**Home elliptical trainer: product brief**

**Who and why**
- For people who exercise at home and want a low-impact walking motion for legs and arms.
- The user stands on two pedals that follow a flat oval and works two moving handlebars. There is also a fixed handhold.

**What it must do**
- Carry a user of 113 kg (250 lb), with the whole weight on one pedal, without yielding or tipping. Take 300 N fore or aft on a moving handlebar.
- Stride of at least 300 mm, forwards and backwards.
- Effort at 60 pedal turns a minute adjustable from 30 W or less to at least 150 W, in six or more held steps, changed while riding. Steps must not drift with wear.
- Show time, speed, distance, energy and pulse. No mains lead; 100 hours of use from one set of household cells.
- Hold a standard 74 mm drinks bottle.

**Limits**
- Floor space 1300 x 750 mm, including everything that moves.
- Mass 32 kg or less; one adult moves it alone.
- Stands steady on a floor that is uneven by 2 mm.
- Life: half an hour a day, five days a week, for five years.
- Dry heated room, sweat on the handholds.
- ISO 20957, home use; drive enclosed.

**Business**
- 20,000 a year.
- Factory cost no more than EUR 120.

**Maker**
- A tube-welding and plastics-moulding shop.
- It can't swage tube ends, and its lathes swing no more than 300 mm.

## Design

**What the rider does to the machine**

A 113 kg user puts 1110 N on one pedal. The life works out at 60 x 30 x 260 x 5 = 2.3 million turns, so fatigue matters as much as yield. The handlebar load is 300 N at hand height, and it reverses.

**Getting an oval inside 1300 mm**

I can put the crank in front and let the rear of each pedal arm roll on a rail, or put it behind and hang the front on a swinging arm. The rails need rollers, collect dust, and still leave me to build a rocking arm for each hand. With the crank behind, the swing arm's upper end is the handlebar, so one part does both jobs. I choose that.

A 150 mm crank would just give the stride. I take 178 mm, for about 350 mm. The pedal arm is 746 mm from crank pin to front eye, measured along the tube, and the swing arm is 682 mm long. Over a turn the swing arm moves from about 17 degrees behind vertical to 14 in front. The handlebar's ball then reaches 975 mm ahead of the crank axis, and the cover 203 mm behind it: 1178 mm in all. The linkage limits its own travel, so it needs no stops.

**The loaded chain**

With the foot at mid pedal, 325 mm from the pin, the crank takes 1110 x 421/746 = 626 N and the swing arm 484 N. The pedal arm is 40 x 25 x 3 tube in S355. At the front pedal bolt the moment is 484 N x 333 mm = 161 N m, on a net section modulus of about 1870 mm³: 86 MPa. A tube 20 mm high has 1330 mm³ and would see 121 MPa, which I expect it to bear for only 0.9 million full-load strides. The pedal bolts are tightened on steel sleeves that pass only the upper wall, which is in compression; the lower wall has just an 8.5 mm hole.

The swing tube is 30 x 3 in S355. A 300 N push 476 mm above the pivot gives 143 N m over 1565 mm³, or 91 MPa. A 25 mm tube has 1022 mm³ and would see 140 MPa; its weld would last about 0.9 million strokes of 100 N each way.

Separate crank arms would each need a joint that carries 626 x 0.178 = 111 N m, reversed when the user pedals backwards, and such joints work loose. I make the crank one forging in 42CrMo4, 17.5 mm thick. Where the bend starts, 64 N m of bending and the 111 N m of torque give 219 MPa. I expect the toughened steel to endure about 360 MPa.

The forging is 379 mm across its eyes, too large for the lathes. Disc cutters therefore go half round its journals from either end, and the journals are ground for 6205 ball bearings. The eyes are 23 mm, so the 25 mm bearings pass over them. The shell is bored right through after welding, which keeps both seats in line.

Each pedal arm joins the crank through a hub on a shoulder bolt and an upright M10 bolt, which swivels to take up misalignment. The slow pivots run in oiled sintered bushes.

**Smooth turning and a load that doesn't drift**

A flywheel on the crank would turn once a second. Driven about seven times faster, it stores some 49 times the energy. A six-rib belt runs from a 260 mm pulley to 36 mm grooves on the flywheel's hub. The iron rim is 1.1 kg at 84 mm: 0.5 x 1.1 x 0.084² x 44² = 7.5 J at 60 turns a minute, and about 11 J with the web and the brake's ring. A 2.6 kg rim on a 10 mm web would store 15 J in the rim alone, but take the machine 1.7 kg over its limit. So the rim is thin, and the web is 6 mm thick with six holes. An idler on a jack-screwed arm tightens the belt, so the flywheel's axle stays put.

A felt brake wears, and its steps would drift. I use eddy currents: magnets on a pivoting shoe face a 4 mm aluminium ring on the flywheel, 1.5 mm away at full load. The ring is shrunk on and held by four screws, because braking warms it. Slots between the covers' ribs let the heat out; they are 3 mm wide, too narrow for a finger.

A motor could move the shoe, but it would need a driver and more power than household cells like to give. The cost aim decides for a knob and a cable. The shoe needs 17 mm of wire, which a drum with a 6.2 mm wire radius takes up in 157.5 degrees: eight levels, 22.5 degrees apart. A spring moves the shoe towards the ring, and the cable pulls it away.

**Frame, feet and handholds**

An 80 x 40 x 2 beam joins two 50 mm cross tubes, 800 mm apart. The upright leans 12 degrees forward and parts from a stub above the beam, for packing. As the shop can't swage, the stub's end is turned down to 46.6 mm to enter the upright's 47 mm bore; the handlebar joints are made the same way.

The front feet are ribbed caps that turn on the tube, so they are also the transport wheels. The rear caps have flats set 1.5 mm off centre; turning one raises its end by up to 3 mm.

The fixed bar carries the pulse sensors. The meter counts a magnet on the pulley and runs on two AAA cells. The bottle holder is a PP moulding on the upright.

**Making it at 20,000 a year**

Tubes are sawn, drilled, bent where needed, welded in jigs and powder coated. Brackets are blanked from strip, mostly 3 mm. The volume pays for moulds: ABS for covers, knob and meter, PP for pedals and wheels, glass-filled nylon for the pulley. These need even walls and draft. The flywheel is sand cast, then turned with stock on rim and hub. Bearings, belt, magnets, cable, display, cells and screws are bought.

**Putting it together**

1. Weld and coat the frame and arms; press in the bushes.
2. Bolt the pulley to the crank's plate, thread the crank through the shell, then fit the second bearing and its circlip.
3. Fit shoe, the lower half of the brake cable, flywheel, idler and belt, and tension the belt.
4. Thread the covers over the crank and close them; bolt on the feet.
5. Join the cable's halves, fit upright and knob, then swing arms, pedal arms, pedals and handlebars.
6. Add fixed bar, meter and bottle holder.

**Check against the brief**

- **113 kg and 300 N:** to be tested. The sums above stay below yield. So does the handlebar at its upper bolt: 300 N x 385 mm = 116 N m on a net 620 mm³ is at most 187 MPa, against 235.
- **Tipping:** met sideways, not shown forwards. With all the weight on a pedal's outer edge, 257 mm off centre, 20 N m tips the machine about the feet's outer ends at 239 mm, and its own weight, 31.8 kg, holds it with 75 N m. Fore and aft, the middle of the foot stays between the cross tubes, but a pedal's front edge comes 56 mm ahead of the front one. Weight there tips with 62 N m, so the machine's centre of mass must lie 0.2 m or more behind that tube. This has to be worked out, and the tube moved forward if it fails.
- **Stride:** met, about 350 mm, both ways, where 300 is asked.
- **Effort:** to be tested; I estimate 20 to 170 W.
- **Steps:** eight, with no brake lining to wear. That the notches hold against the cable is to be tested.
- **Display and cells:** the sensors, board and display are there; the controller and its software aren't in the model yet. I estimate 6 mA, so 1000 mAh lasts about 165 hours; to be tested. I want under 5 mA, so the controller is to run at a slower clock; the test has to show how much that saves.
- **Bottle:** met, the ring narrows to about 75 mm for a bottle of 74 mm.
- **Floor space:** met, 1178 x 653 mm over the whole swing, within 1300 x 750.
- **Mass:** to be tested; I estimate 31.8 kg. The pedal arms, swing tubes and crank post are heavy, and I keep their strength. The flywheel makes up for it: with the heavier rim and web the machine would be 33.7 kg, and the lighter ones save 1.9 kg. That leaves 0.2 kg for finger guards and for strengthening the pedal arms; the machine has to be weighed, and ridden to see that it turns smoothly.
- **Moving it:** to be tested; I expect a push of about 50 N.
- **Uneven floor:** met, 3 mm of adjustment for 2 mm.
- **Life:** too short at the pedal arm if the foot is well forward; the rest is to be tested. Life goes with the cube of stress, so from the smaller tubes' 0.9 million I estimate 0.9 x (1870/1330)³ = 2.5 million full-load strides for the pedal arm, and 0.9 x (1565/1022)³ = 3.2 million strokes of 100 N each way for the swing tube's weld. The need is 2.3 million, so the pedal arm has little to spare. With the foot 20 mm further forward it falls to 2.1 million, too few: the arm needs a stronger section at the front bolt before release. The handlebar's bolt holes still need a fatigue sum. Straps and hubs fit the larger tubes and carry the same forces as with the smaller ones; they and the welds have to be tested too.
- **Dry room and sweat:** the steel tubes of the handholds are powder coated and the pulse electrodes are stainless; to be tested.
- **ISO 20957:** missed at the finger gaps; the rest is to be tested. The drive is covered, but gaps of 5 to 20 mm remain at cranks, pedals and handlebars, where a finger could be caught. They must be guarded, or opened to the 25 mm that ISO 13854 gives for fingers; the width has 97 mm to spare, but if the pedals move out, tipping and the crank's stress must be worked out again. Whether the covers' slots let out enough of the brake's heat needs a temperature test at level 8.
- **Cost:** not costed; parts, work and moulds must still be priced against the EUR 120. The hand-set cable brake, the shared swing arm and handlebar, and stock tube serve it.

The model that follows has neither the finger guards nor the wider gaps, nor the stronger pedal arms, and this holds up its release.

design.py (build123d, millimetres) builds the pieces and their assembly, and ends with product, the parts list, where each made piece names the folder of its shop programs. Part 1 of 3:

FILE: design.py
"""Rear-drive magnetic elliptical trainer. +x is forward and +y the user's left; the crank axis is at x = 0."""
from math import acos, asin, atan2, cos, degrees, hypot, radians, sin, tan

from build123d import *


wall, plate = 1.5, 3  # steel tube, steel strip
X, Y, Z = Vector(1, 0, 0), Vector(0, 1, 0), Vector(0, 0, 1)
SIDES = (-1, 1)  # right, left
CUT, KEEP = Mode.SUBTRACT, Mode.INTERSECT

# Stabilizers and main frame
tube_d, foot_len, foot_z, rear_x, front_x, foot_bolt_y = 50, 480, 30, -160, 640, 63
saddle_len, saddle_arc, saddle_r, plate_corner = 160, 156, tube_d / 2 + plate, 5
cap_len, cap_end, wheel_cap_d, level_cap_af = 50, 3, 60, 63
wheel_play, wheel_plug_len, wheel_screw_at = 0.6, 62, 54.6
beam_w, beam_h, beam_wall, beam_top, beam_setback = 80, 40, 2, 57, 10
post_w, post_t, post_wall, post_len, post_y = 50, 40, 2.5, 184, 10  # it stands to the left, clear of the pulley
shell_d, shell_bore, shell_ends = 60, 52, (-36, 22)
gusset_w, gusset_t, gusset_x, gusset_len, gusset_tip = 40, 2, 478, 138, (56, 60)
bolt_hole, strap_hole, m10_bore, cable_hole, insert_hole = 8.5, 10.5, 10.2, 12, 6
beam_cable_x, beam_cable_hole, beam_window = 190, 25, 32

# Upright: heights are along its axis, from the top of the beam
upright_x, lean, seam, upright_top, top_mitre = 578, 12, 283, 1051, 40
stub_wall, spigot_d, spigot_len = 3.5, 46.6, 75
joint_bolts = [(302, -X), (332, -X), (317, -Y), (317, Y)]
cage_screws, knob_at, pivot_at, bar_at, bar_bolt = (496, 560), 783, 895, 990, 23
rivet_nut_d, weld_nut = 7, (14, 6.5)  # rivet nut M5; square weld nut DIN 928 M8
meter_plate, meter_screws = (98, 114, 13), [(x, y) for x in (-22, 52) for y in (-47, 47)]  # length, width, offset
bracket_len, bracket_arc, bar_cope = 68, 120, 6

# Pivots and linkage
hub_d, hub_bore, hub_seat, hub_len, cross_len, flange, bush_len = 28, 21.8, 22, 90, 176, 2, 15
pin_d, pin_bore, wave_gap, end_play, shaft_flat = 25.4 * 5 / 8, 16, 0.8, 0.8, 6.5
track, crank_r, swing_len, fork_eye = 160, 178, 682, (746, 50)
swing_d, swing_wall, swing_tail, eye_d, eye_bore, eye_seat, sleeve_d, sleeve_wall = 30, 3, 18, 18, 14.8, 15, 11, 1.4
handle_d, neck_d, neck_wall, neck_from, neck_seam, neck_top, handle_bolts = 32, 28.7, 4, 4, 40, 108, (61, 91)
handle_out, handle_knee, handle_angle, handle_top, handle_r = 134, 180, 50, 596, 64
grip_d, grip_wall, grip_len, ball_d, ball_neck, pip_at = 38, 3.5, 276, 65, 25, 19
arm_w, arm_h, arm_wall, arm_from, arm_to, arm_pin, arm_seat, pedal_bolts = 40, 25, 3, 18, 770, 34, 14, (237, 413)
fork_len, fork_shoulder, fork_nose, strap_r, strap_t = 42, 17, 15, 12, 4
pedal_deck, pedal_rim, pedal_wall, pedal_seat = 24, 54, 3, 4
pedal_rib, pedal_keel = 2.6, -6
bar_d, bar_r, bar_y, bar_leg, bar_grip, bar_lean, bar_tilt = 25, 50, 109, 150, 157, -9, 28
foam_d, foam_from, sensor_at, sensor_size, sensor_t, electrode = 31, 28, 88, (94, 28), 3, (76, 9, 0.4)
tabs, tab_w, tab_foot, electrode_turn = (-14, 20), 3, 2.2, 20  # two tabs of each electrode are folded under the pad
hub_in = cross_len / 2 + 2 * flange + wave_gap
shaft_half = hub_in + hub_len + flange + 0.1
shaft_end, eye_len = shaft_half + 1.8, arm_w - 2 * flange - end_play

# Drive: x, height and distance to the right, from the middle of the crank axis
crank_z, crank_d, crank_y, crank_bend, crank_boss, crank_eye = 260, 17.5, 82, 23, 14, 23
journal_d, collar_d, collar_to, flat_len, flat_r = 25.01, 32, 44, 24, 5
half_inch, half_inch_pitch = 12.7, 1.27  # 1/2"-20, the standard thread of one-piece cranks: left-hand on the left
crank_race, stand_out = 15, 3.6  # ball bearings 6205-NR, whose snap rings bear on the shell's ends
small_seat, small_race, idler_seat, idler_bore = 25.99, 8, 25.92, 23  # for ball bearings 6000
drive_d, drive_t, pulley_hub, pulley_bolt_r = 104, 4, 4.5, 42
shoulder_len, stud_len, shoulder_head, hex_key = hub_len + 2 * flange + end_play, 23, (24, 6), 8
pulley_r, small_r, idler_r, belt_at, belt_t, ribs, rib_pitch, magnet_r = 130, 18, 20, 23, 3, 6, 2.34, 80  # belt section J
fly, idler, clamp_bolt, cheek, spacer_t, spacer_rim, idler_t = (212, 72), (150.5, 64.5), (248, 40), 33, 3, 21, 4
cheek_top, jack_x, jack_z, jack_tip, jack_plate = fly[1] + 14, 191, cheek + 6.5, 56, (20, 16, 4)
fly_r, fly_rim_r, fly_rim, fly_web, fly_hub, fly_bore, axle_d, axle_half = 92, 79, (-22, 10), 6, 31, 21, 14, 52
fly_hole_d, fly_hole_r = 40, 50  # six holes lighten the web
ring_t, ring_fit, ring_to, ring_lip, ring_sink = 4, 0.09, fly_rim[1] - 2, 1.5, 0.4
iron_r = fly_r - ring_t
air_gap, magnet_t, magnet_arc, shoe_w, shoe_arc, shoe_tail, shoe_knee, shoe_swing = 1.5, 3, 13, 30, (257, 321), 40, 6, 7
shoe_flat, shoe_pin, stop_x, wire_x, shelf_x, spring_len = 4, 318, 166, 151, (144, 180), 40
shoe_r, shoe_z, bearing_in = fly_r + air_gap + magnet_t, sum(fly_rim) / 2, cheek - spacer_t - small_race
idler_w, shoe_tube, brake_coil = 2 * small_race + spacer_t, (10, 1.9, 0.6 - cheek, cheek - 0.6), (14, 0.9)
shoe_pivot = (fly[0] + (shoe_r + plate + 5) * cos(radians(shoe_pin)), fly[1] + (shoe_r + plate + 5) * sin(radians(shoe_pin)))
tail_top = fly[1] + (shoe_r + plate + shoe_knee) * sin(radians(shoe_arc[0])) - shoe_flat * cos(radians(shoe_arc[0])) + shoe_knee + plate
shelf_top = tail_top - plate - spring_len

# Covers
cover_r, cover_wall, cover_face, cover_disc, cover_band, cover_ring, cap_hole = 203, 2.5, 49, 57, 61, (158, 188), 62
cover_rib, tie_screws, tie_seat = 1.5, [(0, 174), (-174, 0), (194, 187), (262, -108)], 3
skirt_screws, sensor_screw = [(x, 45 - crank_z) for x in (-89, 92, 262)], (0, -magnet_r - 10)
vent_w, vents = 3, [(range(132, 271, 6), 68, 25), (range(168, 253, 6), -76, 27)]  # slots between the panels' ribs: which, how far along, length

# Tension knob: distances from the upright's axis
knob_box, support_from, knob_seam, knob_wall_at, knob_face, knob_d, dial_d = 56, 6, 27, 49, 80, 64, 42
levels, level_step, detent_r, detent_d, detent_floor, knob_shaft, drum_d = 8, 22.5, 18, 5, 32, 11, 11.1
notch_deep, notch_flank, ferrule_d, nipple_hole = 1.7, 35, 5, 5.5
knob_screw, knob_cable, guide_r, stop_r, stop_arc = (0, 18), (3, -21), 9, 24.3, (40, 140)
drum_from, drum_flange, drum_to, drum_r = 33.8, 39.8, 41.8, 12
detents = [(s * detent_r, 0) for s in SIDES]
knob_turn = (levels - 1) * level_step

# Meter: along its face, across, and above its plate
meter_from, meter_to, meter_w, meter_seam, meter_face, meter_shelf, meter_wall = -60, 184, 178, 18, 31, 51, 2.4
window_x, window, lens, lens_t, key_x, key_d, key_ys = 113, (42, 82), (58, 128), 0.8, 59, 19, (-37, 0, 37)
sockets, plug_len, switch_h = [(0, 0), (-10, 70)], 20, 5  # for the sensor wire and the pulse wire
plug_x, pulse_plug, cell_plug = 47, 20, (136, 20)
board_x, board_size, board_z, board_t = 92, (108, 120), 21, 1.6
board_screws = [(x, y) for x in (44, 140) for y in (-54, 54)] + [(80, 0)]
case_screws, bay_x, bay, door_screw = [(x, y) for x in (-44, 160) for y in (-70, 70)], 110, (26, 54, 12.5), (130, 0)


# ---- Features ----

def polar(r, angle, about=(0, 0)):
    return about[0] + r * cos(radians(angle)), about[1] + r * sin(radians(angle))


def rod(d, z0, z1, at=(0, 0), draft=0, mode=Mode.ADD):
    """A cylinder of diameter d at z0, at one place or several; with draft it narrows toward z1."""
    turned((0, z0), (d / 2, z0), (d / 2 - abs(z1 - z0) * tan(radians(draft)), z1), (0, z1), at=at, mode=mode)


def turned(*profile, at=(0, 0), arc=360, start=0, mode=Mode.ADD):
    """Revolves a profile of (r, z) about an upright axis."""
    solid = Solid.revolve(Rot(Z=start) * Face(Wire.make_polygon([(r, 0, z) for r, z in profile])), arc, Axis.Z)
    add([Pos(*place) * solid for place in (at if isinstance(at, list) else [at])], mode=mode)


def pipe(d, thickness, z0, z1, **how):
    turned((d / 2 - thickness, z0), (d / 2, z0), (d / 2, z1), (d / 2 - thickness, z1), **how)


def outline(*corners):
    """A polygon of (x, y) or (x, y, corner radius)."""
    with BuildSketch() as s:
        Polygon(*[c[:2] for c in corners], align=None)
        for c in corners:
            if len(c) == 3:
                fillet(s.vertices().sort_by_distance((*c[:2], 0))[0], c[2])
    return s.face()


def rectangle(length, width, r, at=(0, 0)):
    return outline(*[(at[0] + i * length / 2, at[1] + j * width / 2, r) for i, j in ((-1, -1), (1, -1), (1, 1), (-1, 1))])


def hexagon(af, sides=6):
    return outline(*[polar(af / 2 / cos(radians(180 / sides)), 360 / sides * k) for k in range(sides)])


def inset(face, by):
    return Face(face.outer_wire().offset_2d(-by)) if by else face


def pad(face, z0, z1, draft=0, edge=0, mode=Mode.ADD):
    """Extrudes a face from z0 to z1; it narrows by the draft, and its far edge is rounded."""
    face = face if (face.normal_at().Z > 0) == (z1 > z0) else -face
    solid = Solid.extrude_taper(Pos(Z=z0) * face, Z * (z1 - z0), draft) if draft else Solid.extrude(Pos(Z=z0) * face, Z * (z1 - z0))
    add(solid.fillet(edge, solid.edges().group_by(Axis.Z)[-1 if z1 > z0 else 0]) if edge else solid, mode=mode)


def rib(length, thickness, z0, z1):
    """A drafted rib along x, rooted at z0."""
    with BuildPart() as p:
        pad(Face.make_rect(length, thickness), z0, z1, draft=0.6)
    return p.part


def across(face, width, mode=Mode.ADD):
    """Extrudes a side view (x, z) to both sides."""
    extrude(Plane.XZ * face, width / 2, both=True, mode=mode)


def drill(holes):
    """Each hole: where it starts, its direction, diameter and depth."""
    add([Solid.make_cylinder(d / 2, depth + 1, Plane(at, z_dir=along).offset(-1)) for at, along, d, depth in holes], mode=CUT)


def radial(z, side, d, of, through=False, y=0):
    """A hole in a tube along z, from that side."""
    return Vector(0, y, z) + side * (of / 2), -side, d, of if through else of / 3


def notch(d, at):
    """The seat that a tube's end gets for a tube along y."""
    drill([(Vector(at) - Y * 50, Y, d, 100)])


def box_tube(w, h, thickness, z0, z1):
    pad(rectangle(w, h, 1.5 * thickness), z0, z1)
    pad(rectangle(w - 2 * thickness, h - 2 * thickness, 0.5 * thickness), z0, z1, mode=CUT)


def channel(width, height, thickness, r, x0, x1):
    """A U of sheet along x, with its back on z = 0; width is outside, r inside."""
    for t, mode in ((0, Mode.ADD), (thickness, CUT)):
        w, bend = width / 2 - t, r + thickness - t
        extrude(Plane.YZ.offset(x0) * outline((-w, t, bend), (w, t, bend), (w, height), (-w, height)), x1 - x0, dir=X, mode=mode)


def bent_tube(d, bore, corners, r):
    """A tube along straight lines between the corners, each bent to radius r."""
    edges, start = [], Vector(corners[0])
    for a, b, c in zip(*(map(Vector, corners[k:]) for k in range(3))):
        u, v = (b - a).normalized(), (c - b).normalized()
        setback = r * tan(radians(u.get_angle(v) / 2))
        edges += [Edge.make_line(start, b - u * setback), Edge.make_tangent_arc(b - u * setback, u, b + v * setback)]
        start = b + v * setback
    for size, mode in ((d, Mode.ADD), (bore, CUT)):
        section = Plane(corners[0], z_dir=edges[0] % 0) * Rot(Z=45) * Face(Wire.make_circle(size / 2))
        sweep(section, Wire([*edges, Edge.make_line(start, corners[-1])]), mode=mode)


# ---- Stabilizers ----

foot_holes = [((0, s * foot_bolt_y, -tube_d / 2), Z, bolt_hole, tube_d) for s in SIDES]
wheel_holes = [((0, s * (foot_len / 2 + cap_end - wheel_screw_at), -tube_d / 2), Z, 3.4, 5) for s in SIDES]
wheel_plug_holes = [radial(-wheel_screw_at, X, 4.5, tube_d - 2 * wall)]  # the screw holds in the tube's wall, and pins the plug


def make_stabilizer():
    with BuildPart() as p:
        with Locations(Rot(X=90)):
            Cylinder(tube_d / 2, foot_len)
            Cylinder(tube_d / 2 - wall, foot_len, mode=CUT)
        drill(foot_holes)
        with Locations([at for at, *_ in foot_holes]):
            Box(bolt_hole, bolt_hole, 8, mode=CUT)  # for the carriage bolts' necks
    return p.part


def make_front_stabilizer():
    with BuildPart() as p:
        add(make_stabilizer())
        drill(wheel_holes)
    return p.part


def make_wheel_cap():
    """A hard ribbed wheel that turns on the tube, between its plug's flange and the head of the plug's screw."""
    end = -cap_end - wheel_play
    with BuildPart() as p:
        pad(outline(*[polar(wheel_cap_d / 2 - deep, 7.5 * (k + step)) for k in range(48)
                      for deep, step in ((0, -0.2), (0, 0.2), (1.4, 0.5))]), -cap_len, end, draft=0.6)
        rod(tube_d + wheel_play, end, -cap_len, draft=-0.5, mode=CUT)
    return p.part


def wheel_plug_body():
    bore = tube_d - 2 * wall
    with BuildPart() as p:
        rod(wheel_cap_d - 4, -cap_end, 0, draft=3)
        rod(bore - 0.4, -cap_end, -wheel_plug_len, draft=0.5)
        rod(bore - 7, -cap_end, -wheel_plug_len, draft=-1, mode=CUT)
    return p.part


def make_wheel_plug():
    with BuildPart() as p:
        add(wheel_plug_body())
        drill(wheel_plug_holes)
    return p.part


cap_cores = [polar(29.6, angle) for angle in range(45, 136, 15)]


def make_levelling_cap():
    with BuildPart() as p:  # the flats lie off centre, so turning the cap raises that end
        pad(Pos(Y=level_cap_af / 2 - foot_z) * Rot(Z=15) * hexagon(level_cap_af, 12), -36, 0, draft=0.6)
        rod(55, -36, -cap_len, draft=1)
        rod(54, 0, 1, draft=1)
        rod(4, -36, -cap_end, cap_cores, draft=0.6, mode=CUT)
        rod(tube_d - 0.7, -cap_len, -cap_end, draft=0.6, mode=CUT)  # it stretches over the tube's end
    return p.part


def plate_bolts(at):
    return [radial(s * at, -X, 9, 2 * saddle_r) for s in SIDES]


def curved_plate(length, arc, bolts_at):
    """Sheet that lies on a 50 mm tube along z, about the -x side."""
    with BuildPart() as p:
        pipe(2 * saddle_r, plate, -length / 2, length / 2, arc=arc, start=180 - arc / 2)
        fillet(p.edges().sort_by(SortBy.LENGTH)[:4], plate_corner)
        drill(plate_bolts(bolts_at))
    return p.part


def make_saddle():
    return curved_plate(saddle_len, saddle_arc, foot_bolt_y)


# ---- Main frame ----

beam_z = beam_top - beam_h / 2
# The cables go into the beam under the covers. Through a window below the stub, a finger fits the grommet and turns them up
beam_holes = [((x, s * beam_w / 2, z + crank_z), -s * Y, 3.4, 6) for x, z in skirt_screws for s in SIDES] + [
    *[((x, 0, beam_top), -Z, beam_cable_hole, 8) for x in (beam_cable_x, upright_x)], ((upright_x, 0, beam_top - beam_h), Z, beam_window, 8)]
post_holes = [((0, -post_t / 2, crank_z + sensor_screw[1] - beam_top), Y, 3, 5)]  # tapped M3
post_face = post_t / 2 - post_y
stub_holes = [radial(z, side, 9, tube_d) for z, side in joint_bolts]


def make_beam():
    with BuildPart() as p:
        for t, mode in ((0, Mode.ADD), (beam_wall, CUT)):
            section = rectangle(beam_w - 2 * t, beam_h - 2 * t, 1.5 * beam_wall - t, (0, beam_z))
            extrude(Plane.YZ.offset(rear_x + beam_setback) * section, front_x - rear_x - 2 * beam_setback, mode=mode)
        for x in (rear_x, front_x):
            notch(2 * saddle_r, (x, 0, foot_z))
        drill(beam_holes)
    return p.part


def make_post():
    with BuildPart() as p:
        box_tube(post_w, post_t, post_wall, 0, post_len)
        notch(shell_d, (0, 0, crank_z - beam_top))
        drill(post_holes)
    return p.part


def make_crank_shell():
    with BuildPart() as p:  # bored right through after welding: the outer rings are a push fit
        pipe(shell_d, (shell_d - shell_bore) / 2, *shell_ends)
    return p.part


def make_stub():
    with BuildPart() as p:  # the narrow end is turned, as the shop doesn't swage
        bore, r = tube_d / 2 - stub_wall, tube_d / 2
        turned((bore, -r), (r, -r), (r, seam), (spigot_d / 2, seam), (spigot_d / 2, seam + spigot_len), (bore, seam + spigot_len))
        split(bisect_by=Plane(Rot(Y=-lean)))
        drill(stub_holes)
    return p.part


gusset_side = [(0, 0), (gusset_len, 0), (gusset_len, 2 * gusset_t), gusset_tip, (0, 2 * gusset_t)]


def gusset_seat():
    """What the stub takes out of the gusset's back."""
    half = gusset_w / 2 - 2 * gusset_t
    with BuildSketch() as s:
        with BuildLine():
            ThreePointArc((gusset_len, -half), (gusset_len - 8, 0), (gusset_len, half))
            Line((gusset_len, -half), (gusset_len, half))
        make_face()
    return s.face()


def make_gusset():
    with BuildPart() as p:
        channel(gusset_w, gusset_tip[1], gusset_t, gusset_t, 0, gusset_len)
        across(outline(*gusset_side), gusset_w, KEEP)
        pad(gusset_seat(), 0, gusset_t, mode=CUT)
    return p.part


def flat(corners, holes, thickness=plate):
    with BuildPart() as p:
        pad(outline(*corners), 0, thickness)
        for at, d in holes:
            rod(d, 0, thickness, at, mode=CUT)
    return p.part


# Two webs lead the crank post's side load into the beam's walls
post_web = [(-36, 0, 2), (36, 0, 2), (36, 8, 3), (post_y + post_t / 2, 60, 3), (-post_face, 60, 3), (-36, 8, 3)]


def make_post_web():
    return flat(post_web, [])


# Two cheeks carry the flywheel's axle in open slots
floor_y = beam_top - crank_z
cheek_outline = [(shelf_x[0], floor_y, 2), (215, floor_y, 2), (236, -64, 30), (shoe_pivot[0] + 24, shoe_pivot[1] - 2, 14),
                 (fly[0] + 22, cheek_top, 6), (fly[0] + 5.2, cheek_top, 2), (fly[0] + 5.2, fly[1] - 5, 5),
                 (fly[0] - 5.2, fly[1] - 5, 5), (fly[0] - 5.2, cheek_top, 2), (jack_x - 12, cheek_top, 2), (jack_x - 12, 4, 40), (shelf_x[0], -52, 20)]
cheek_holes = [(shoe_pivot, 6.2), (clamp_bolt, bolt_hole)]
shelf_holes = [((stop_x, -shoe_z), 6)]  # tapped M6
jack_outline = [(i * jack_plate[0] / 2, y, 2) for i, y in ((-1, -cheek - jack_plate[1]), (1, -cheek - jack_plate[1]), (1, -cheek), (-1, -cheek))]
jack_holes = [((0, -jack_z), 6)]  # tapped M6


def open_slot(edge, at, width, mouth=1.5):
    """Corners of a slot with a round end at a place, open toward -x, in an outline that runs anticlockwise."""
    (x, y), r = at, width / 2
    return [(edge, y + r, mouth), (x + r, y + r, r - 0.1), (x + r, y - r, r - 0.1), (edge, y - r, mouth)]


shelf_outline = [(shelf_x[0] - 4, -cheek, 2), (shelf_x[1], -cheek, 2), (shelf_x[1], cheek, 2), (shelf_x[0] - 4, cheek, 2),
                 *open_slot(shelf_x[0] - 4, (wire_x, -shoe_z), 6.2)]  # the cable's adjuster slides in from behind


def make_cheek():
    return flat(cheek_outline, cheek_holes)


def make_brake_shelf():
    return flat(shelf_outline, shelf_holes)


def make_jack_plate():
    """On top of the right cheek, it carries the bolt that tensions the belt."""
    return flat(jack_outline, jack_holes, jack_plate[2])


# ---- Upright ----

upright_holes = [radial(z, side, 9, tube_d) for z, side in joint_bolts] + [
    *[radial(z, -X, rivet_nut_d, tube_d) for z in cage_screws],
    *[radial(bar_at + s * bar_bolt, -X, 9, tube_d) for s in SIDES],
    radial(knob_at + knob_screw[1], X, 5.5, tube_d), *[radial(knob_at + up, -X, cable_hole, tube_d, y=-right) for right, up in (knob_screw, knob_cable)]]
plate_outline = [(meter_plate[2] + i * meter_plate[0] / 2, j * meter_plate[1] / 2, 5) for i, j in ((-1, -1), (1, -1), (1, 1), (-1, 1))]
plate_holes = [((0, 0), 20), *[(at, 5.5) for at in meter_screws]]
shaft_holes = [((0, 0, s * shaft_end), -s * Z, 8, 22) for s in SIDES]


def make_upright():
    with BuildPart() as p:
        pipe(tube_d, wall, seam, upright_top + tube_d)
        split(bisect_by=Plane(Pos(Z=upright_top) * Rot(Y=-top_mitre)), keep=Keep.BOTTOM)
        notch(hub_d + 0.2, (0, 0, pivot_at))
        drill(upright_holes)
    return p.part


def make_meter_plate():
    return flat(plate_outline, plate_holes)


def bushed_tube(d, bore, seat, length):
    with BuildPart() as p:
        pipe(d, (d - bore) / 2, -length / 2, length / 2)
        for s in SIDES:
            rod(seat, s * max(length / 2 - bush_len - 2, 0), s * length / 2, mode=CUT)
    return p.part


def make_cross_tube():
    return bushed_tube(hub_d, hub_bore, hub_seat, cross_len)


def make_hub_tube():
    return bushed_tube(hub_d, hub_bore, hub_seat, hub_len)


def make_eye_tube():
    return bushed_tube(eye_d, eye_bore, eye_seat, eye_len)


tight = 0.04
pivot_bush_d, eye_bush_d, arm_bush_d = (pin_bore, hub_seat + tight, hub_d), (sleeve_d + 0.1, eye_seat + tight, eye_d + 1), (m10_bore, arm_seat + tight, 20)


def bush(bore, seat, rim, length, rim_t):
    """Oil-filled sintered iron; the flange stands on z = 0."""
    r = seat / 2
    with BuildPart() as p:
        turned((bore / 2, -length), (r - 0.4, -length), (r, 0.4 - length), (r, 0), (rim / 2, 0), (rim / 2, rim_t), (bore / 2, rim_t))
    return p.part


def make_pivot_bush():
    return bush(*pivot_bush_d, bush_len, flange)


def make_eye_bush():
    return bush(*eye_bush_d, 12, flange)


def make_arm_bush():
    return bush(*arm_bush_d, 9, (hub_d - arm_h) / 2)

def make_pivot_shaft():
    with BuildPart() as p:
        rod(pin_d, -shaft_end, shaft_end)
        with Locations([(shaft_flat + 5, 0, s * (shaft_half + 5)) for s in SIDES]):
            Box(10, pin_d, 10, mode=CUT)  # flats for the D washers
        drill(shaft_holes)
    return p.part


def make_d_washer():
    with BuildPart() as p:
        with BuildSketch():
            Circle(pin_bore / 2 + 0.1)
            split(bisect_by=Plane.YZ.offset(shaft_flat + 0.1), keep=Keep.BOTTOM)
        hole = extrude(amount=2)
        rod(hub_d, 0, 2)
        add(hole, mode=CUT)
    return p.part


def dome(r, top):
    with BuildPart() as p:
        rod(2 * r, 0, top)
        fillet(p.edges().sort_by(Axis.Z)[-1], r - 1)
    return p.part


def make_nut_cap():
    with BuildPart() as p:  # it stretches over the rim of the 24 mm washer
        add(dome(hub_d / 2, 16))
        add(dome(11.5, 13.5), mode=CUT)
    return p.part


# ---- Swing arms and handlebars: the top pivot is the origin ----

swing_holes = [radial(-swing_len, Y, eye_d + 0.1, swing_d, True)]
neck_holes = [radial(z, -X, bolt_hole, handle_d, True) for z in handle_bolts]
swing_from = -4  # the tube is wider than the hub, and reaches round it


def handle_holes(side):
    return [*[radial(z, way, d, handle_d) for z in handle_bolts for way, d in ((-X, 11.5), (X, bolt_hole))],
            radial(handle_top - pip_at, X, 6, handle_d, True, side * handle_out)]


def handle_path(side):
    return [(0, 0, neck_seam), (0, 0, handle_knee), (0, side * handle_out, handle_knee + handle_out / tan(radians(handle_angle))),
            (0, side * handle_out, handle_top)]

def make_swing_tube():
    with BuildPart() as p:
        pipe(swing_d, swing_wall, -swing_len - swing_tail, swing_from)
        notch(hub_d, (0, 0, 0))
        drill(swing_holes)
    return p.part


def make_arm_neck():
    with BuildPart() as p:  # turned down to enter the handlebar, as the shop doesn't swage
        bore, r = handle_d / 2 - neck_wall, handle_d / 2
        turned((bore, neck_from), (r, neck_from), (r, neck_seam), (neck_d / 2, neck_seam), (neck_d / 2, neck_top), (bore, neck_top))
        notch(hub_d, (0, 0, 0))
        drill(neck_holes)
        with Locations([at for at, *_ in neck_holes]):
            Box(10, bolt_hole, bolt_hole, mode=CUT)
    return p.part


def handlebar(side):
    with BuildPart() as p:
        bent_tube(handle_d, handle_d - 2 * wall, handle_path(side), handle_r)
        drill(handle_holes(side))
    return p.part


def make_right_handlebar():
    return handlebar(-1)


def make_left_handlebar():
    return handlebar(1)


def make_grip():
    with BuildPart() as p:
        pipe(grip_d, grip_wall, -grip_len, 0)
    return p.part


def ball_body(t):
    r, neck, top = ball_d / 2 - t, handle_d / 2 - wall - 0.05 - t, ball_d / 2 - 2.5
    barb = Solid.make_cylinder(2.7 - t / 2, neck + 0.55, Plane((0, 0, -pip_at), z_dir=X))
    with BuildPart() as p:
        with Locations((0, 0, top)):
            Sphere(r)
        split(bisect_by=Plane.XY.offset(t))
        rod(2 * neck, -ball_neck, top)
        with PolarLocations(0, 2):  # two barbs snap into the handlebar, under the grip
            add(barb.split(Plane((neck + 0.55, 0, 1.5 - pip_at), z_dir=(1, 0, -0.13)), Keep.BOTTOM))
    return p.part


def make_ball_end():
    with BuildPart() as p:
        add(ball_body(0))
        add(ball_body(1.6), mode=CUT)
    return p.part


# ---- Fixed handlebar with pulse sensors: the middle of the bar is the origin ----

def grip_frame(side):
    """z runs up the fixed grip from its knee, and x forward."""
    return Pos(Y=side * bar_y) * Rot(Y=bar_lean) * Pos(Z=bar_leg) * Rot(Y=bar_tilt - bar_lean)


def bar_path(side):
    return [(0, side * bar_y, 0), grip_frame(side).position, (grip_frame(side) * Pos(Z=bar_grip)).position]


def sensor_holes(side, screw_d):
    way = Plane(grip_frame(side) * Pos(Z=sensor_at))
    return [(way.from_local_coords((s * foam_d / 2, 0, z)), -s * way.x_dir, d, 8) for s, z, d in ((-1, 0, 7.5), (1, 0, screw_d), (-1, (tabs[0] - tabs[1]) / 2, 10))]


BAR_EXIT = Pos(Y=20) * Rot(Y=35)  # where the pulse wire leaves
bar_off = saddle_r + bar_d / 2 - bar_cope  # from the upright's axis; the bar is coped to its bracket and welded all round
bar_holes = [*sensor_holes(-1, 3.2), *sensor_holes(1, 3.2), ((BAR_EXIT * Pos(Z=bar_d / 2)).position, -Plane(BAR_EXIT).z_dir, 8, 6),
             ((Rot(Y=lean) * Pos(bar_off, 0, -bar_d)).position, Plane(Rot(Y=lean)).z_dir, 2 * saddle_r, 2 * bar_d)]


def make_fixed_handlebar():
    with BuildPart() as p:
        bent_tube(bar_d, bar_d - 2 * wall, bar_path(-1)[::-1] + bar_path(1), bar_r)
        drill(bar_holes)
    return p.part


def make_bar_bracket():
    return curved_plate(bracket_len, bracket_arc, bar_bolt)


def make_foam_tube(side):
    with BuildPart() as p:
        bent_tube(foam_d, bar_d, [(0, side * foam_from, 0), *bar_path(side)], bar_r)
        drill(sensor_holes(side, 7.5))
    return p.part


def make_bar_plug():
    with BuildPart() as p:
        r = bar_d / 2 - wall
        turned((0, 2), (bar_d / 2 - 1, 2), (bar_d / 2, 1), (bar_d / 2, 0), (r + 0.55, 0), (r + 0.15, -12), (r - 1.8, -12), (r - 2, 0), (0, 0))
    return p.part


def on_grip(face, r, thickness, draft=0):
    """The part of a sleeve about x that lies over the face."""
    with BuildPart() as p:
        with Locations(Rot(Y=90)):
            Cylinder(r + thickness, 120)
            Cylinder(r, 120, mode=CUT)
        pad(face, 0, 25, draft, mode=KEEP)
    return p.part


electrode_r = foam_d / 2 + sensor_t - electrode[2]
TAB = Rot(X=degrees(asin(electrode[1] / 2 / electrode_r)))  # z runs through the electrode's straight edge
ELECTRODES = [Rot(Z=turn) * Rot(X=-electrode_turn) for turn in (0, 180)]


def make_pulse_pad():
    pocket = on_grip(rectangle(electrode[0] + 0.3, electrode[1] + 0.3, 0.1) & electrode_oval(0.15), electrode_r, 1)
    with BuildPart() as p:
        with BuildSketch(mode=Mode.PRIVATE) as oval:
            Ellipse(sensor_size[0] / 2, sensor_size[1] / 2)
        add(on_grip(oval.face(), foam_d / 2, sensor_t, draft=1))
        rod(7, foam_d / 2, 0, draft=1)
        rod(2.3, 0, foam_d / 2 - 1, mode=CUT)
        add([at * pocket for at in ELECTRODES], mode=CUT)  # the electrodes lie flush
        with Locations([(0, s * 1.8, electrode_r + 0.95) for s in SIDES]):
            Box(electrode[0] + 0.3, 0.5, 2, mode=CUT)  # upright walls, so that the mould leaves the pockets
        with Locations([(s * x, s * 1.3, foam_d / 2) for x in tabs for s in SIDES]):
            Box(tab_w + 0.6, 1.3, 3 * sensor_t, mode=CUT)
    return p.part


def electrode_oval(more=0):
    return Pos(Y=-electrode[1] / 2) * Face(Wire.make_ellipse(electrode[0] / 2 + 0.5 + more, electrode[1] + more))


def electrode_face():
    """Half an oval with blunt tips."""
    with BuildSketch() as s:
        add(electrode_oval())
        Rectangle(electrode[0], electrode[1], mode=KEEP)
    return s.face()


tab_len = sensor_t + tab_foot - 0.2


def make_electrode(folded=True):
    """Its lead is soldered to the tab that lies over the hole in the tube."""
    t, r, under = electrode[2], electrode_r, foam_d / 2 - 0.1
    end = [(-2 * t, under - t, 2 * t), (tab_foot, under - t - 0.1), (tab_foot, under - 0.1), (-t, under, t)] if folded else [
        (-2 * t, r - t - tab_len), (-t, r - t - tab_len)]
    with BuildPart() as p:
        add(on_grip(electrode_face(), r, t))
        section = outline((0.3, r + t - 0.01), (-2 * t, r + t - 0.01, 2 * t), *end, (-t, r + 0.01, t), (0.3, r + 0.01))
        extrude([TAB * (Plane.YZ.offset(x) * section) for x in tabs], tab_w / 2, both=True)
    return p.part


# ---- Pedal arms: the crank pin is the origin ----

arm_holes = [((arm_pin, 0, arm_h / 2), -Z, arm_seat, arm_h),  # the pedal's sleeves pass the upper wall only, which is in compression
             *[((x, 0, arm_h / 2), -Z, d, deep) for x in pedal_bolts for d, deep in ((sleeve_d + 0.2, 2 * arm_wall), (bolt_hole, arm_h))]]
pedal_sleeve = (arm_wall - arm_h / 2, arm_h / 2 + pedal_seat)
fork_back, fork_pin = -arm_h / 2 - plate, (fork_eye[0] - arm_to + fork_len, fork_eye[1] + arm_h / 2 + plate)
fork_side = [(0, 0), (fork_len, 0), (fork_len, fork_shoulder - fork_back), (fork_pin[0] + 12, fork_pin[1] + fork_nose, 12),
             (fork_pin[0] - fork_nose, fork_pin[1] + fork_nose, 14), (0, 2 * plate + 2)]
strap_half = hub_d / 2 + strap_t
strap_pin = arm_pin + strap_half
strap_side = [(0, 0), (arm_w, 0), (arm_w, strap_pin + 19, 19), (0, strap_pin + 19, 19)]


def make_pedal_arm():
    with BuildPart() as p:
        for t, mode in ((0, Mode.ADD), (arm_wall, CUT)):
            extrude(Plane.YZ.offset(arm_from) * rectangle(arm_w - 2 * t, arm_h - 2 * t, 1.5 * arm_wall - t), arm_to - arm_from, mode=mode)
        drill(arm_holes)
    return p.part


def clevis(inside, t, r, side, pin, d):
    with BuildPart() as p:
        channel(inside + 2 * t, 100, t, r, 0, side[1][0])
        across(outline(*side), 100, KEEP)
        notch(d, (pin[0], 0, pin[1]))
    return p.part


def make_fork():
    return clevis(arm_w, plate, plate, fork_side, fork_pin, bolt_hole)


def make_strap():
    return clevis(hub_d, strap_t, strap_r, strap_side, (arm_w / 2, strap_pin), strap_hole)


def make_sleeve():
    with BuildPart() as p:
        pipe(sleeve_d, sleeve_wall, -arm_w / 2, arm_w / 2)
    return p.part


def make_pedal_sleeve():
    with BuildPart() as p:  # it takes the bolt's pull past the plastic and the hollow of the arm
        pipe(sleeve_d, sleeve_wall, *pedal_sleeve)
    return p.part


def make_arm_plug():
    w, h = arm_w - 2 * arm_wall + 1.2, arm_h - 2 * arm_wall + 1.2
    with BuildPart() as p:
        pad(rectangle(arm_w, arm_h, 1.5 * arm_wall), 0, 2)
        pad(rectangle(w, h, 2.1), 0, -8, draft=1)
        pad(rectangle(w - 7, h - 7, 1), -8, 0, draft=1, mode=CUT)
    return p.part


# The pedal's +y side has the rim that keeps the foot off the covers
pedal_plan = [(138, 63, 4), (138, -68, 24), (250, -88, 600), (380, -97, 500), (518, -68, 16), (518, 63, 22)]
pedal_tray = [(100, 58), (100, -130), (502, -130), (502, 58, 4)]  # a tight corner keeps the wall thin
sole_plan = [(188, -10), (197, 20), (234, 35), (274, 26), (312, 0), (347, -6), (385, 13), (423, 34), (450, 20), (459, -9),
             (445, -40), (398, -54), (341, -39), (293, -25), (268, -38), (235, -55), (201, -39)]


def pedal_body(t):
    """The outside at t = 0, the room under it at t = the wall."""
    plan, low, top = inset(outline(*pedal_plan), t), arm_h / 2 - t, pedal_rim - t
    with BuildPart() as rim:
        pad(plan, low, top, draft=1.5, edge=0 if t else 2)
        pad(outline((100, 80), (100, -130), (502 + t, -130), (502 + t, 80)) if t else outline(*pedal_tray), low - 1, top + 1, draft=-1.5, mode=CUT)
        across(outline((130, 0), (138.5, 0), (141, pedal_rim + 1, 24), (180, pedal_rim + 1), (180, 70), (130, 70)), 300, CUT)
        end = outline((-80, 0), (-66 + t, 0), (-62 + t, top + 0.5, 24), (-30, top + 0.5), (-30, 70), (-80, 70))
        extrude(Plane.YZ.offset(510) * end, 30, both=True, mode=CUT)
    with BuildPart() as p:
        pad(plan, low, pedal_deck - t, draft=1.5, edge=6 - t)
        add(rim.part)
    return p.part


def make_right_pedal():
    with BuildPart() as ribbing:
        add([Pos(x, 0) * Rot(Z=90) * rib(220, pedal_rib, pedal_deck, pedal_keel) for x in range(162, 500, 25)])
        add([Pos(320, y) * rib(368, pedal_rib, pedal_deck, pedal_keel) for y in (-arm_w / 2 - 1.2, arm_w / 2 + 1.2)])
        add(Pos(320, -55) * rib(368, pedal_rib, pedal_deck, arm_h / 2))
        rod(21, pedal_deck, arm_h / 2, [(x, 0) for x in pedal_bolts], draft=1)
    with BuildPart() as keel:  # the ribs straddle the arm, and grow deeper toward it
        side = outline((-68, arm_h / 2), (-25, pedal_keel), (25, pedal_keel), (56, arm_h / 2))
        extrude(Plane.YZ.offset(156) * side, 338, dir=X)
        pad(Face.make_rect(1200, arm_w + 0.3), arm_h / 2, pedal_keel - 1, draft=-0.5, mode=CUT)
        add(ribbing.part, mode=KEEP)
    with BuildPart() as p:
        add(pedal_body(0))
        add(pedal_body(pedal_wall) - ribbing.part, mode=CUT)
        add(keel.part)
        with BuildSketch(Plane.XY.offset(pedal_deck)):
            with BuildLine():
                Spline(*sole_plan, periodic=True)
            make_face()
        extrude(amount=1.4, dir=Z)
        for x in pedal_bolts:
            pad(Pos(x, 0) * hexagon(13.2), arm_h / 2 + pedal_seat, pedal_deck + 2, draft=-1, mode=CUT)
            rod(sleeve_d + 0.2, arm_h / 2, pedal_deck, (x, 0), draft=-1, mode=CUT)
    return p.part


def make_left_pedal():
    return mirror(make_right_pedal(), Plane.XZ)


# ---- Crank: z runs along its axis ----
# One forging. Pulley, bearings, frame and covers all go on over an eye and round a bend.
# It is larger than the lathe's swing, so it has ground journals for ball bearings in place of threads for cones

races = (shell_ends[0] - stand_out, shell_ends[1] + stand_out)  # the bearings' outer faces
circlip_groove = (23.9, races[0] - 1.3, races[0])  # DIN 471, 25 x 1.2
pulley_bolts = [polar(pulley_bolt_r, angle) for angle in range(45, 360, 90)]
pulley_from, pulley_to = belt_at - 9, cheek + 3


def journals(stock=0):
    """Half section of two bearing seats with a relief between them, and of the collar. The forging has stock on them."""
    (left, right), r, collar = races, journal_d / 2 + stock, collar_d / 2 + stock
    return [(journal_d / 2 - 0.3, left - 4), (r, left - 3), (r, left + crank_race), (r - 0.2, left + crank_race + 1), (r - 0.2, right - crank_race - 1),
            (r, right - crank_race), (r, right - 2 * stock - 0.4), (r + 0.4, right - 2 * stock), (collar, right - stock / 2),
            (collar, collar_to - 1), (collar_d / 2, collar_to)]


def crank_body(stock=0):
    r, knee, seats = crank_d / 2, crank_y - crank_bend - 1, journals(stock)
    with BuildPart() as p:
        with BuildSketch(Plane.XZ):
            with BuildLine():
                Polyline(*seats)
                TangentArc((r, knee), seats[-1], tangent=(0, -1))
                Polyline((r, knee), (0, knee), (0, -knee), (r, -knee))
                TangentArc((r, -knee), seats[0], tangent=(0, 1))
            make_face()
        revolve(axis=Axis.Z)
        for s in SIDES:
            eye = Vector(0, -crank_r, crank_y) * s
            with BuildLine() as path:
                FilletPolyline((0, 0, s * knee), (0, 0, s * crank_y), eye, radius=crank_bend)
            sweep(Plane.XY.offset(s * knee) * Face(Wire.make_circle(r)), path.wire())
            with Locations(eye):
                Sphere(crank_eye / 2, rotation=(0, 0, 90))
    return p.part


def make_crank():
    with BuildPart() as p:
        add(crank_body())
        pipe(collar_d, (collar_d - circlip_groove[0]) / 2, *circlip_groove[1:], mode=CUT)
        for s in SIDES:
            flats = [rectangle(2 * flat_len, 20, flat_r, (-s * crank_r, s * crank_y + k * (crank_boss / 2 + 10))) for k in SIDES]
            extrude([Plane.YZ * face for face in flats], crank_eye, both=True, mode=CUT)
            rod(half_inch, 0, s * 100, (0, -s * crank_r), mode=CUT)
    return p.part


drive_holes = [((0, 0), collar_d + 0.2), *[(at, 6.2) for at in pulley_bolts]]


def make_drive_plate():
    with BuildPart() as p:  # welded to the crank's collar; the pulley is bolted to it
        rod(drive_d, 0, drive_t)
        for at, d in drive_holes:
            rod(d, 0, drive_t, at, mode=CUT)
    return p.part


shoulder_profile = [(0, shoulder_head[1]), (6, shoulder_head[1]), (10, 4.2), (shoulder_head[0] / 2, 1.5), (shoulder_head[0] / 2, 0),
                    (pin_d / 2, 0), (pin_d / 2, -shoulder_len)]


def make_shoulder_bolt():
    with BuildPart() as p:
        turned(*shoulder_profile, (half_inch / 2, -shoulder_len), (half_inch / 2, -shoulder_len - stud_len), (0, -shoulder_len - stud_len))
        pad(hexagon(hex_key), 1, shoulder_head[1], mode=CUT)
    return p.part


def make_left_shoulder_bolt():
    """The same shape, with a left-hand thread."""
    return make_shoulder_bolt()


def make_pulley():
    hub, ring = pulley_to - pulley_hub, pulley_bolt_r + 12
    with BuildPart() as p:  # the belt's ribs run on a crowned rim
        turned((0, hub), (ring, hub), (ring + 0.2, 21), (ring + 2.4, 21), (ring + 2.6, cheek), (pulley_r - 3.5, cheek), (pulley_r - 3, pulley_from),
               (pulley_r - 0.2, pulley_from), (pulley_r, belt_at), (pulley_r - 0.3, pulley_to), (0, pulley_to))
        with PolarLocations((ring + pulley_r - 1) / 2, 12, 15):
            add(rib(pulley_r - ring - 3, 2.2, cheek, 21))
        rod(15, cheek, 18, (0, -magnet_r), draft=1)
        rod(8, 18, cheek, (0, -magnet_r), draft=1, mode=CUT)
        rod(10.1, 18, 22, (0, -magnet_r), mode=CUT)
        for at, d in drive_holes:
            rod(d, pulley_to, hub, at, draft=-1, mode=CUT)
    return p.part


# ---- Flywheel, idler and brake ----

def fly_profile(stock=0):
    """Half section, from the hub's left end round to its right end. The stock lies on what is turned."""
    a, b, w0, w1 = fly_rim[0] - stock, fly_rim[1] + stock, shoe_z - fly_web / 2, shoe_z + fly_web / 2
    r, end, lip = small_r + stock, fly_hub + stock, iron_r + ring_lip + stock
    taper = 0.04 * stock
    return [(0, -end), (small_r + 2.5, -end), (small_r + 3.5, w0 - 3), (small_r + 6.5, w0), (fly_rim_r - 4, w0), (fly_rim_r - 1, w0 - 3),
            (fly_rim_r + stock / 10, a), (lip, a), (lip + 10 * taper, shoe_z), (lip, b), (fly_rim_r + stock / 10, b),
            (fly_rim_r - 1, w1 + 3), (fly_rim_r - 4, w1), (small_r + 6.5, w1), (small_r + 3.5, w1 + 3), (small_r + 3.2, fly_rim[1]),
            (r + 10 * taper, fly_rim[1]), (r, end), (0, end)]


ring_seat = [(iron_r - 0.5, fly_rim[0]), (iron_r, fly_rim[0] + 1.5), (iron_r, ring_to), (fly_r, ring_to)]  # lead-in, seat and shoulder


def ring_holes(r, d, depth):
    return [((*polar(r, a), (fly_rim[0] + ring_to) / 2), -Vector(polar(1, a)), d, depth) for a in range(0, 360, 90)]


ring_taps, ring_bores, ring_mouth = ring_holes(iron_r, 4, 8), ring_holes(fly_r, 4.5, ring_t + 1), 9 + 2 * ring_sink
belt_grooves = [belt_at + rib_pitch * (k - (ribs - 1) / 2) for k in range(ribs)]


def make_flywheel():
    with BuildPart() as p:
        turned(*fly_profile())
        turned(*ring_seat, (fly_r, fly_rim[0]), mode=CUT)
        for z in belt_grooves:
            turned((small_r, z - 1), (small_r - 2, z - 0.27), (small_r - 2, z + 0.27), (small_r, z + 1), mode=CUT)
        rod(fly_bore, -fly_hub, fly_hub, mode=CUT)
        rod(fly_hole_d, shoe_z - fly_web, shoe_z + fly_web, [polar(fly_hole_r, angle) for angle in range(0, 360, 60)], draft=1, mode=CUT)
        for s in SIDES:
            rod(small_seat, s * bearing_in, s * fly_hub, mode=CUT)
        drill(ring_taps)
    return p.part


def make_brake_ring():
    """The eddy currents flow in this ring: at 60 crank turns a minute it takes about 20 W at level 1 and 170 W at level 8."""
    with BuildPart() as p:
        # Heated to 120 C it drops on to the shoulder, and is turned to meet its holes. Four screws keep it tight when braking warms it.
        pipe(2 * fly_r, ring_t + ring_fit / 2, fly_rim[0], ring_to)
        chamfer(p.edges().filter_by(GeomType.CIRCLE).sort_by(SortBy.RADIUS)[:2], 1)
        drill(ring_bores)
        add([Solid.make_cone(ring_mouth / 2, 0, ring_mouth / 2, Plane(at, z_dir=way)) for at, way, *_ in ring_bores], mode=CUT)
    return p.part


def make_axle():
    with BuildPart() as p:
        rod(10, -axle_half, axle_half)
        rod(axle_d, -bearing_in, bearing_in)
        chamfer(p.edges().group_by(Axis.Z)[0] + p.edges().group_by(Axis.Z)[-1], 0.8)
    return p.part


def make_axle_spacer():
    with BuildPart() as p:  # narrow on the bearing's inner ring, wide across the cheek's slot
        pipe(axle_d, (axle_d - m10_bore) / 2, 0, spacer_t)
        pipe(spacer_rim, (spacer_rim - m10_bore) / 2, 0.8, spacer_t)
    return p.part


def make_spacer():
    with BuildPart() as p:
        pipe(axle_d, (axle_d - m10_bore) / 2, 0, spacer_t)
    return p.part


# The jack bolt swings the idler arm about its clamp bolt, 5 degrees each way, for belts of 1005 to 1029
idler_outline = [(idler[0] - 14, idler[1] + 14, 12), (idler[0] - 14, 44, 12), (200, 20, 30), (clamp_bolt[0] + 16, 20, 14),
                 (clamp_bolt[0] + 16, jack_tip, 14), (jack_x - 13, jack_tip, 6), (idler[0] + 13, idler[1] + 14, 10)]
idler_holes = [(clamp_bolt, bolt_hole), (idler, m10_bore)]
idler_pin_d, idler_groove, idler_pin_end = 9.99, (9.6, -idler_w - 1.1, -idler_w), -idler_w - 2.1  # DIN 471, 10 x 1


def make_idler_arm():
    return flat(idler_outline, idler_holes, idler_t)


def make_idler_pin():
    with BuildPart() as p:
        rod(idler_pin_d, idler_pin_end, plate + idler_t)
        rod(axle_d, 0, plate)
        pipe(axle_d, (axle_d - idler_groove[0]) / 2, *idler_groove[1:], mode=CUT)
    return p.part


def idler_body():
    with BuildPart() as p:  # crowned, and cored from both sides
        turned((idler_bore / 2, 0), (idler_r - 0.15, 0), (idler_r, idler_w / 2), (idler_r - 0.15, idler_w), (idler_bore / 2, idler_w))
        for face, floor in ((0, small_race), (idler_w, idler_w - small_race)):
            rod(idler_seat - 0.5, face, floor, draft=1, mode=CUT)
            turned((15.3, face), (15.5, floor), (17.4, floor), (17.6, face), mode=CUT)
    return p.part


def make_idler_wheel():
    with BuildPart() as p:
        add(idler_body())
        for z in (0, idler_w - small_race):
            rod(idler_seat, z, z + small_race, mode=CUT)
    return p.part


def make_belt():
    def loop(t):
        wheels = [(Vector(0, 0), pulley_r + t), (Vector(fly), small_r + t), (Vector(idler), t - idler_r - belt_t)]
        spans = []
        for (a, r), (b, q) in zip(wheels, wheels[1:] + wheels[:1]):
            n = (b - a).normalized().rotate(Axis.Z, -degrees(acos((r - q) / (b - a).length)))
            spans.append(Edge.make_line(a + n * r, b + n * q))
        return Wire([e for a, b in zip(spans, spans[1:] + spans[:1]) for e in (a, Edge.make_tangent_arc(a @ 1, a % 1, b @ 0))])
    with BuildPart() as p:
        pad(Face(loop(belt_t), [loop(0)]), belt_at - ribs * rib_pitch / 2, belt_at + ribs * rib_pitch / 2)
    return p.part

shoe_knee_at = polar(shoe_flat, shoe_arc[0] - 90, polar(shoe_r + plate + shoe_knee, shoe_arc[0]))
shoe_slot = (stop_x - fly[0] - 5.5, stop_x - fly[0] + 0.5, 6.6)  # for the stop bolt
wire_slot = (wire_x - fly[0], 3)  # open at the tail's end: the wire slips in, and its 6 mm nipple bears on top


def make_brake_shoe():
    x, top = shoe_knee_at[0], tail_top - fly[1]
    with BuildPart() as p:
        pipe(2 * (shoe_r + plate), plate, -shoe_w / 2, shoe_w / 2, start=shoe_arc[0], arc=shoe_arc[1] - shoe_arc[0])
        pad(Rot(Z=shoe_arc[0]) * Pos(shoe_r + plate / 2, -shoe_flat / 2) * Face.make_rect(plate, shoe_flat), -shoe_w / 2, shoe_w / 2)
        pipe(2 * (shoe_knee + plate), plate, -shoe_w / 2, shoe_w / 2, at=shoe_knee_at, start=shoe_arc[0] - 180, arc=270 - shoe_arc[0])
        pad(outline((x, top), (x - shoe_tail, top), (x - shoe_tail, top - plate), (x, top - plate)), -shoe_w / 2, shoe_w / 2)
        with BuildSketch(Plane.XZ.offset(-top)):
            for start, end, width in (shoe_slot, (x - shoe_tail, *wire_slot)):
                SlotArc(Edge.make_line((start, 0), (end, 0)), width)
        extrude(amount=plate, mode=CUT)
    return p.part


def make_shoe_tube():
    with BuildPart() as p:
        pipe(*shoe_tube)
    return p.part


def make_brake_magnet():
    with BuildPart() as p:
        pipe(2 * shoe_r, magnet_t, -shoe_w / 2, shoe_w / 2, arc=magnet_arc - 0.5)
    return p.part


def spring(outer, wire, length):
    with BuildPart() as p:
        pipe(outer, wire, 0, length)
    return p.part

def make_brake_spring():
    return spring(*brake_coil, spring_len)


# ---- Covers: z runs outward from the seam ----

skirt = beam_w / 2 + cover_wall
web_plan = [(-130, -226, 4), (291, -226, 4), (297, -192, 5), (232, -192, 12), (331, 0, 10), (0, 0, 10), (-100, -150, 10), (-104, -187, 6), (-124, -187, 5)]
band_plan = [(-100, -172), (104, 46, 50), (323, 55, 14), (279, 168, 4), (264, 148, 14), (72, 140, 90), (-165, -114)]
panel_plans = [[(60, 179), (110, 146), (268, 151), (256, 184, 12)], [(170, 44), (180, -6), (300, 12, 14), (302, 48, 6)]]


def cover_plan():
    with BuildSketch() as s:
        with BuildLine():
            low = polar(cover_r, -9)
            CenterArc((0, 0), cover_r, 90, 261)
            Polyline(low, (348, -4), (268, cover_r), (0, cover_r))
        make_face()
        for at, r in ((low, 6), ((348, -4), 44), ((268, cover_r), 32)):
            fillet(s.vertices().sort_by_distance((*at, 0))[0], r)
    return s.face()


def cover_body(t):
    """The outside at t = 0, the room inside at t = the wall."""
    (r0, r1), face, disc = cover_ring, cover_face - t, cover_disc - t
    with BuildPart() as band:
        pad(inset(outline(*band_plan), t), cover_face - 6 - t / 2, cover_band - t, draft=20)
        turned((r0, cover_band - t), (r1 + 20, cover_face - 5 - t), (r1 + 20, 70), (r0, 70), start=180, arc=90, mode=CUT)
    with BuildPart() as p:
        pad(inset(cover_plan(), t), 0, face + cover_rib, draft=1.5, edge=10 - t)
        pad(inset(cover_plan(), 13 - t), face, face + 2 * cover_rib, mode=CUT)
        pad(inset(outline(*web_plan), t), 0, skirt - t, draft=1.5)
        turned((0, face - 1), (r1 - t, face - 1), (r1 - t, face + 0.5), (r0, disc - cover_rib), (r0 - 1, disc + 0.5), (r0 - 4, disc + 0.5),
               (r0 - 6, disc - cover_rib), (0, disc - cover_rib))
        add(band.part if t else [band.part, cover_ribs()])
    return p.part


def cover_ribs():
    """Spokes round the ring, left out at four pads, and slanted ribs in two bordered panels."""
    r0, r1 = cover_ring
    with BuildPart() as p:
        spoke = outline((r0 + 1, cover_disc - 3), (r1 - 1, cover_face - 0.5), (r1 - 1.5, cover_face + 2.3), (r0 + 1.5, cover_disc))
        extrude([Rot(Z=a) * (Plane.XZ * spoke) for a in (3 * k for k in range(120)) if 4 < a % 90 < 86], 1.5, both=True)
        strips = Sketch([Pos(x, 100) * Rot(Z=18) * Face.make_rect(2.2, 260) for x in range(60, 310, 6)])
        for panel in panel_plans:
            field, ring = outline(*panel), Face(Wire.make_circle(r1 + 1))
            border = inset(field, -5) - inset(field, -2.5)
            extrude([Pos(Z=cover_face) * face for face in ((strips & (field - ring)) + (border - ring)).faces()], 1.2, both=True)
    return p.part


def cover(right):
    """The tie screws lie deep in towers on the right, and bite into bosses on the left."""
    with BuildPart() as towers:
        rod(12.6 if right else 8.6, -1, cover_band, tie_screws, draft=-0.6)
    with BuildPart() as holes:
        rod(4.5 if right else 3.4, 0, 14, tie_screws)
        rod(8.6 if right else 4.6, tie_seat if right else 14, cover_band, tie_screws, draft=-0.6)
        rod(4.5, beam_w / 2 - 1, skirt + 1, skirt_screws)
        rod(cap_hole, cover_face, cover_band + 1)
        for places, up, length in vents:  # they let the brake's heat out, and are too narrow for a finger
            for x in places:
                pad(Pos(x + 3, 100) * Rot(Z=18) * rectangle(vent_w, length, 1, (0, up)), cover_face - 4, cover_face + 2, draft=0.6)
        add(beam_room())
    with BuildPart() as p:
        add(cover_body(0))
        add(cover_body(cover_wall) - towers.part, mode=CUT)
        add(holes.part, mode=CUT)
    return p.part


def beam_room():
    return Solid.make_box(600, 50, beam_w / 2 + 1, Plane((-200, floor_y + 0.5 - 50, -1)))


def make_right_cover():
    return cover(True)


def make_left_cover():
    return mirror(cover(False), Plane.XZ)


def make_crank_cap():
    with BuildPart() as p:
        r = cap_hole / 2
        turned((17.5, 2), (r + 2.5, 2), (r + 3.5, 1), (r + 3.5, 0), (r + 0.1, 0), (r + 0.1, -cover_wall),
               (r + 0.7, -cover_wall), (r - 0.6, -6), (r - 1.5, -6), (r - 1.6, 0), (17.5, 0))
    return p.part


# ---- Tension knob: z runs back from the upright's axis, y up along it ----

def knob_case(z0, z1, t=0):
    with BuildPart() as p:
        pad(rectangle(knob_box - 2 * t, knob_box - 2 * t, 5 - t), z0, z1 - t, draft=1)
    return p.part


def sector(r, width, start, end):
    with BuildSketch() as s:
        with BuildLine():
            outer, inner = (CenterArc((0, 0), r + k * width / 2, start, end - start) for k in (1, -1))
            for k in (0, 1):
                Line(outer @ k, inner @ k)
        make_face()
    return s.face()


def make_knob_support():
    with BuildPart() as guide:  # a grooved quadrant turns the wire toward the drum
        half = [(0, 2.4), (guide_r + 1, 2), (guide_r + 1, 1.4), (guide_r - 0.6, 0.3)]
        turned(*half, *[(r, -z) for r, z in reversed(half)], arc=85)
    with BuildPart() as p:
        add(knob_case(support_from, knob_seam))
        add(knob_case(support_from, knob_seam, 2), mode=CUT)
        notch(tube_d, (0, 0, 0))
        rod(10.4, knob_seam, -23, knob_screw, draft=0.6)  # this pillar reaches the tube's far wall
        rod(5.4, -23, knob_seam, knob_screw, draft=-0.5, mode=CUT)
        add(toward((knob_cable[0], knob_cable[1] + guide_r, knob_seam), -X, -Y) * guide.part)
        rod(ferrule_d + 4, knob_seam - 1, knob_seam - 9, knob_cable, draft=1)  # a cup for the sheath's ferrule
        rod(ferrule_d + 0.2, knob_seam - 2, knob_seam - 9, knob_cable, draft=-1, mode=CUT)
        keyhole = (knob_cable[0] + 9, knob_cable[1])  # the wire's 4 mm nipple passes here, and the wire slips along a slit into the cup
        rod(nipple_hole, knob_seam - 2, knob_seam, keyhole, mode=CUT)
        for z in (knob_seam - 10, knob_seam + guide_r):
            pad(rectangle(11, 2, 0.9, (knob_cable[0] + 4.5, knob_cable[1])), knob_seam - 1, z, draft=-0.5, mode=CUT)
        rod(4, knob_seam, knob_seam + 2, [(s * 23.3, -23.3) for s in SIDES])  # pegs that lie in the housing's corners
    return p.part


def make_knob_housing():
    with BuildPart() as p:
        add(knob_case(knob_seam, knob_wall_at))
        add(knob_case(knob_seam, knob_wall_at, 2.4), mode=CUT)
        rod(16, knob_wall_at, 42, draft=1)
        rod(knob_shaft + 0.25, 42, knob_wall_at, draft=0.6, mode=CUT)
        rod(11, knob_wall_at, knob_seam, knob_screw, draft=0.6)
        rod(insert_hole, knob_seam, knob_seam + 9, knob_screw, draft=0.6, mode=CUT)
        rod(5.4, knob_seam + 9, knob_wall_at - 2, knob_screw, draft=0.6, mode=CUT)
        rod(9.4, knob_wall_at, detent_floor - 2, detents, draft=0.6)
        rod(detent_d + 0.2, detent_floor, knob_wall_at, detents, draft=-0.5, mode=CUT)
        pad(sector(stop_r, 2.6, *stop_arc), knob_wall_at, knob_wall_at + 5, draft=1)  # the knob's stop
    return p.part


knob_from = knob_wall_at + 0.4
detent_z = knob_from + notch_deep - detent_d / 2 / cos(radians(notch_flank))

detent_coil, detent_len = (4.8, 0.6), detent_z - detent_d / 2 - detent_floor
